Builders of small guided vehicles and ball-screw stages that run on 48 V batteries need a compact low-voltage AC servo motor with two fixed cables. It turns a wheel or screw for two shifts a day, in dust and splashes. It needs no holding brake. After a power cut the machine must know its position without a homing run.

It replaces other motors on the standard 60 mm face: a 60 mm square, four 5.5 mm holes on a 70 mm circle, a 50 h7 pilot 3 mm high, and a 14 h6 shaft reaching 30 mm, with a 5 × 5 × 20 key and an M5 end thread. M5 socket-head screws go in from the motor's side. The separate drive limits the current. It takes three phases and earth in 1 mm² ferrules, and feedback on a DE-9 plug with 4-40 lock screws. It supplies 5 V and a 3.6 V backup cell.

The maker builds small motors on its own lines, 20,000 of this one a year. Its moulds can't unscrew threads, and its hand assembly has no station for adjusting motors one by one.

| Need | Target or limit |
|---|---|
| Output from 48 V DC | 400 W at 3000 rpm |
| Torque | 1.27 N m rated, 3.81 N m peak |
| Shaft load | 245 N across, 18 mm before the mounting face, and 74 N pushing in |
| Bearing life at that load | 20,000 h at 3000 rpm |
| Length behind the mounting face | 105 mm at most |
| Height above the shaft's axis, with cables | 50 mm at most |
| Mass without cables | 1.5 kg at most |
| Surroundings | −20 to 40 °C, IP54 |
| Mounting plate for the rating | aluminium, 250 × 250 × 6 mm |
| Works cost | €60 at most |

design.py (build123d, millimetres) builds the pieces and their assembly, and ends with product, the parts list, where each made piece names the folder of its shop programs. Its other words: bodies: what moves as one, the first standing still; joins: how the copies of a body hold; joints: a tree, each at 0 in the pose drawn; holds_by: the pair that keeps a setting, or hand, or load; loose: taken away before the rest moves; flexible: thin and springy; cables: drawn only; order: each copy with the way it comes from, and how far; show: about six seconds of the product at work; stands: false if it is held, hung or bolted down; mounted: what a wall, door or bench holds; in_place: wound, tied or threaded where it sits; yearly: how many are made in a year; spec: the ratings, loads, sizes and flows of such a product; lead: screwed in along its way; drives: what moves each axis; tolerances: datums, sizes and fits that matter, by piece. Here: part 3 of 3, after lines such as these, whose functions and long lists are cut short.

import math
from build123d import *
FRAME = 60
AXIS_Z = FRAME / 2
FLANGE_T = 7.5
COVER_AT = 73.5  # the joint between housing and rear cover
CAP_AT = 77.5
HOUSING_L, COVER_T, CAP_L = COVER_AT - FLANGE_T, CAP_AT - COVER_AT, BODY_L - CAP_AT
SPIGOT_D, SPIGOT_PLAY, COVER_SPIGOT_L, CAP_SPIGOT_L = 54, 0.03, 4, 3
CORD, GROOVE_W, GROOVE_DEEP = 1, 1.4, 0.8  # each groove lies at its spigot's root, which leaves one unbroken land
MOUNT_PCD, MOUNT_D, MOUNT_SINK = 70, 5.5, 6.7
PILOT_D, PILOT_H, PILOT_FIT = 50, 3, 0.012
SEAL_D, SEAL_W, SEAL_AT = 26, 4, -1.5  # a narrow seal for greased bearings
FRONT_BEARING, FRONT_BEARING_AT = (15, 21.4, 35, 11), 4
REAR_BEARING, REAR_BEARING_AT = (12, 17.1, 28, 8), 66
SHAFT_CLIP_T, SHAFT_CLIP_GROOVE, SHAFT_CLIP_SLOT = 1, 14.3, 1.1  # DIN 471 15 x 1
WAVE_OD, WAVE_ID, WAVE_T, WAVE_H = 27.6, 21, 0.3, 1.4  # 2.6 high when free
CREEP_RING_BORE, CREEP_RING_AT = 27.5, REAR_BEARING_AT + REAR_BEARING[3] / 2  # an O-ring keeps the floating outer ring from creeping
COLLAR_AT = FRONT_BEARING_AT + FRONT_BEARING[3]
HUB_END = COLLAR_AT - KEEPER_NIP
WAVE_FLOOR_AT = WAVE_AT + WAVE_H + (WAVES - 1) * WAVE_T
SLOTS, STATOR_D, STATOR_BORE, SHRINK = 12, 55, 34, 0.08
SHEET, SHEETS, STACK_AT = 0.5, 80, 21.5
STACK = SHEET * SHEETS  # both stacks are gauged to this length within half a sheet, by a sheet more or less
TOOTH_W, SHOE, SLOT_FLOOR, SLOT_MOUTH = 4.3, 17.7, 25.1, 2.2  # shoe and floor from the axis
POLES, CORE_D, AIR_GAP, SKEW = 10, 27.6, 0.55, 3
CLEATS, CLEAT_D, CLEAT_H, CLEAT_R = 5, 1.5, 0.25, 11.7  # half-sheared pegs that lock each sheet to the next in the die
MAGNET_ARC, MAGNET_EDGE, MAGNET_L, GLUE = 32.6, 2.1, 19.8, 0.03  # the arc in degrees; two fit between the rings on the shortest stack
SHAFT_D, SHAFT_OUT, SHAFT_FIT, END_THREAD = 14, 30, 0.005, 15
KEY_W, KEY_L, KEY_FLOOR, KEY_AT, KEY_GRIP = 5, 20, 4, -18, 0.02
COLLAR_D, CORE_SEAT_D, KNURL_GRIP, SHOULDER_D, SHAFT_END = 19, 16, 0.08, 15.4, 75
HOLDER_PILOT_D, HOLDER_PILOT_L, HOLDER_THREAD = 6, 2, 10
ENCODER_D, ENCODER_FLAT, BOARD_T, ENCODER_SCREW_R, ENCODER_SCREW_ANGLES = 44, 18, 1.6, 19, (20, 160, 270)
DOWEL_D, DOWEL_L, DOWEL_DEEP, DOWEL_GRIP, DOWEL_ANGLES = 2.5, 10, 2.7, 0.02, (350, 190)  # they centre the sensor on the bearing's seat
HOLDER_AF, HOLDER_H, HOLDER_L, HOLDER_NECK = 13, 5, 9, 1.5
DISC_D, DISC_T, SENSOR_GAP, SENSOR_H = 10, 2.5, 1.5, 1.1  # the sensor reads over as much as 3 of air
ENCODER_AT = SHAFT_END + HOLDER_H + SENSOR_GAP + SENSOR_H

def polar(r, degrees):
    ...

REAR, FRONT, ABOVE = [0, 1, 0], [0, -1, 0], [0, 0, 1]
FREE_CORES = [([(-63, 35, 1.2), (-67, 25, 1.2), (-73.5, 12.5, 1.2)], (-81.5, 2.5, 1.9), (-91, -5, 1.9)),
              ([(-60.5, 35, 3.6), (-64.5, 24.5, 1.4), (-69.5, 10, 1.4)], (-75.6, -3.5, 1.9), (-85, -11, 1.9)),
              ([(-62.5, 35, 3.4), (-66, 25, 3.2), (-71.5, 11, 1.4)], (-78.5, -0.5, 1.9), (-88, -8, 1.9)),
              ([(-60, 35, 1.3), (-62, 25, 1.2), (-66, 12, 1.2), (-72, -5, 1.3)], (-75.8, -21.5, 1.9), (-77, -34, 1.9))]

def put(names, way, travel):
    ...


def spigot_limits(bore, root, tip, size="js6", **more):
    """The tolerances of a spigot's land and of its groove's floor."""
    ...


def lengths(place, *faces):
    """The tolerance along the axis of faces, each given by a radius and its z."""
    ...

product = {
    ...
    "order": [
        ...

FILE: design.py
        put("@plug", ABOVE, 40),  # it is built on the cable's end, and then laid on the coil
        *[put([f"Ferrule collar-{k + 1}", f"Ferrule-{k + 1}"], Vector(tip) - Vector(mouth), 15) for k, (_, mouth, tip) in enumerate(FREE_CORES)],
    ],
    "show": [
        {"move": {"cap": 40}, "seconds": 1},
        {"move": {"shaft": 90}, "seconds": 0.6},
        {"move": {"shaft": -180}, "seconds": 0.9},
        {"move": {"shaft": 1080}, "seconds": 2.5, "steady": True},
        {"move": {"cap": 0}, "seconds": 1},
    ],
    "spec": {
        "grams": 1300,
        "volts": 48, "watts": 400, "ip": 54, "rpm": 3000, "celsius": [-20, 40],
        "loads": [{"on": "Shaft-1", "newtons": 245, "way": [0, 0, -1], "at": [0, KEY_AT, AXIS_Z]}, {"on": "Shaft-1", "newtons": 74, "way": REAR, "at": [0, -SHAFT_OUT, AXIS_Z]}, {"joint": "shaft", "newton_metres": 3.81}],
        "mates": [["Front flange-1", f"PCD {MOUNT_PCD}"], ["Shaft-1", "M5"]],
    },
    # The spigots have 0.01 to 0.09 of play. The lengths keep the sensor's gap within 1 to 2, and the wave washers' height within 0.3
    "tolerances": {
        "Front flange": {"general": "ISO 2768-mK", "datums": [[FRAME / 2 - 2, 0, 0], [PILOT_D / 2, 0, -PILOT_H / 2]],
                         "features": [{"at": [PILOT_D / 2, 0, -PILOT_H / 2], "size": "js7"}, {"at": [FRONT_BEARING[2] / 2, 0, FLANGE_T], "size": "JS6", "position": 0.04, "ra": 0.8},
                                      *spigot_limits(SPIGOT_D, FLANGE_T, HUB_END, position=0.04), {"at": [SEAL_D / 2, 0, SEAL_AT + SEAL_W / 2], "size": "H8", "position": 0.05},
                                      *lengths(0.03, (FRAME / 2 - 1, FLANGE_T), (FRONT_BEARING[2] / 2 - 1, FRONT_BEARING_AT), (FRONT_BEARING[2] / 2 + 1.5, HUB_END))]},
        "Housing": {"general": "ISO 2768-mK", "datums": [[FRAME / 2 - 1, 0, 0], [SPIGOT_D / 2, 0, FLANGE_T]],
                    "features": [{"at": [SPIGOT_D / 2, 0, FLANGE_T], "size": "H7"}, {"at": [STATOR_D / 2, 0, HOUSING_L / 2], "size": "js6", "position": 0.03},
                                 *lengths(0.05, (FRAME / 2 - 1, HOUSING_L), ((SPIGOT_D + STATOR_D) / 4, STACK_AT - FLANGE_T))]},
        "Rear cover": {"general": "ISO 2768-mK", "datums": [[FRAME / 2 - 1, 0, 0], [STATOR_D / 2, 0, -(GROOVE_W + COVER_SPIGOT_L) / 2]],
                       "features": [{"at": [REAR_BEARING[2] / 2, 0, -GROOVE_W], "size": "H6", "position": 0.03, "ra": 0.8}, {"at": [REAR_BEARING[2] / 2 + GROOVE_DEEP, 0, CREEP_RING_AT - COVER_AT], "size": "JS9"},
                                    *spigot_limits(STATOR_D, 0, -COVER_SPIGOT_L), *spigot_limits(SPIGOT_D, COVER_T, COVER_T + CAP_SPIGOT_L, "js7"),
                                    *[{"at": [*polar(ENCODER_SCREW_R, a), COVER_T - 1], "size": "JS7", "position": 0.05} for a in DOWEL_ANGLES],
                                    *lengths(0.05, (FRAME / 2 - 1, COVER_T), (WAVE_ID / 2, WAVE_FLOOR_AT - COVER_AT))]},
        "Encoder cap": {"general": "ISO 2768-mK", "datums": [[FRAME / 2 - 1, 0, 0], [SPIGOT_D / 2, 0, CAP_SPIGOT_L / 2]], "features": [{"at": [SPIGOT_D / 2, 0, CAP_SPIGOT_L / 2], "size": "H8"}]},
        "Shaft": {"general": "ISO 2768-mK", "datums": [[COLLAR_D / 2 - 1, 0, COLLAR_AT], [FRONT_BEARING[0] / 2, 0, FLANGE_T]],
                  "features": [{"at": [-SHAFT_D / 2, 0, KEY_AT], "size": "js6", "position": 0.02, "ra": 0.8}, {"at": [FRONT_BEARING[0] / 2, 0, FLANGE_T], "size": "js5", "ra": 0.4},
                               {"at": [REAR_BEARING[0] / 2, 0, CREEP_RING_AT], "size": "js5", "position": 0.02, "ra": 0.4},
                               {"at": [-(CORE_SEAT_D + KNURL_GRIP) / 2, 0, STACK_AT + STACK / 2], "size": "js8", "position": 0.04},
                               {"at": [HOLDER_PILOT_D / 2, 0, SHAFT_END - HOLDER_PILOT_L / 2], "size": "H7", "position": 0.04},
                               *[{"at": [KEY_FLOOR + 1, side * (KEY_W - KEY_GRIP) / 2, KEY_AT], "place": 0.015} for side in (-1, 1)],
                               *lengths(0.05, (-SHOULDER_D / 2 + 0.5, REAR_BEARING_AT), (HOLDER_PILOT_D / 2 + 1, SHAFT_END), (SHAFT_CLIP_GROOVE / 2 + 0.2, FRONT_BEARING_AT - SHAFT_CLIP_SLOT))]},
        "Stator lamination": {"datums": [[SLOT_FLOOR - 1, 0, 0], [STATOR_D / 2, 0, SHEET / 2]],
                              "features": [{"at": [(STATOR_D + SHRINK) / 2, 0, SHEET / 2], "size": [-0.04, 0.05]}, {"at": [STATOR_BORE / 2, 0, SHEET / 2], "size": "JS10"}]},
        "Rotor lamination": {"datums": [[0, CLEAT_R, 0], [0, CORE_SEAT_D / 2, SHEET / 2]],
                             "features": [{"at": [0, CORE_SEAT_D / 2, SHEET / 2], "size": [-0.01, 0.05]}, {"at": [CORE_D / 2, 0, SHEET / 2], "size": "js10"}]},
        "Magnet holder": {"general": "ISO 2768-mK", "datums": [[HOLDER_PILOT_D / 2 + 1, 0, 0], [HOLDER_PILOT_D / 2, 0, -HOLDER_PILOT_L / 2]],
                          "features": [{"at": [HOLDER_PILOT_D / 2, 0, -HOLDER_PILOT_L / 2], "size": "js7"}, {"at": [DISC_D / 2 + GLUE, 0, HOLDER_H - DISC_T / 2], "size": "H8", "position": 0.04},
                                       *lengths(0.05, (DISC_D / 4, HOLDER_H - DISC_T), (HOLDER_AF / 2 - 0.5, HOLDER_H))]},
        "Encoder carrier": {"datums": [[0, -ENCODER_D / 2, 0]], "features": [{"at": [0, -ENCODER_D / 2, ENCODER_AT - CAP_AT], "place": 0.1}]},
    },
    "stands": False,
    "mounted": ["Front flange-1"],
}
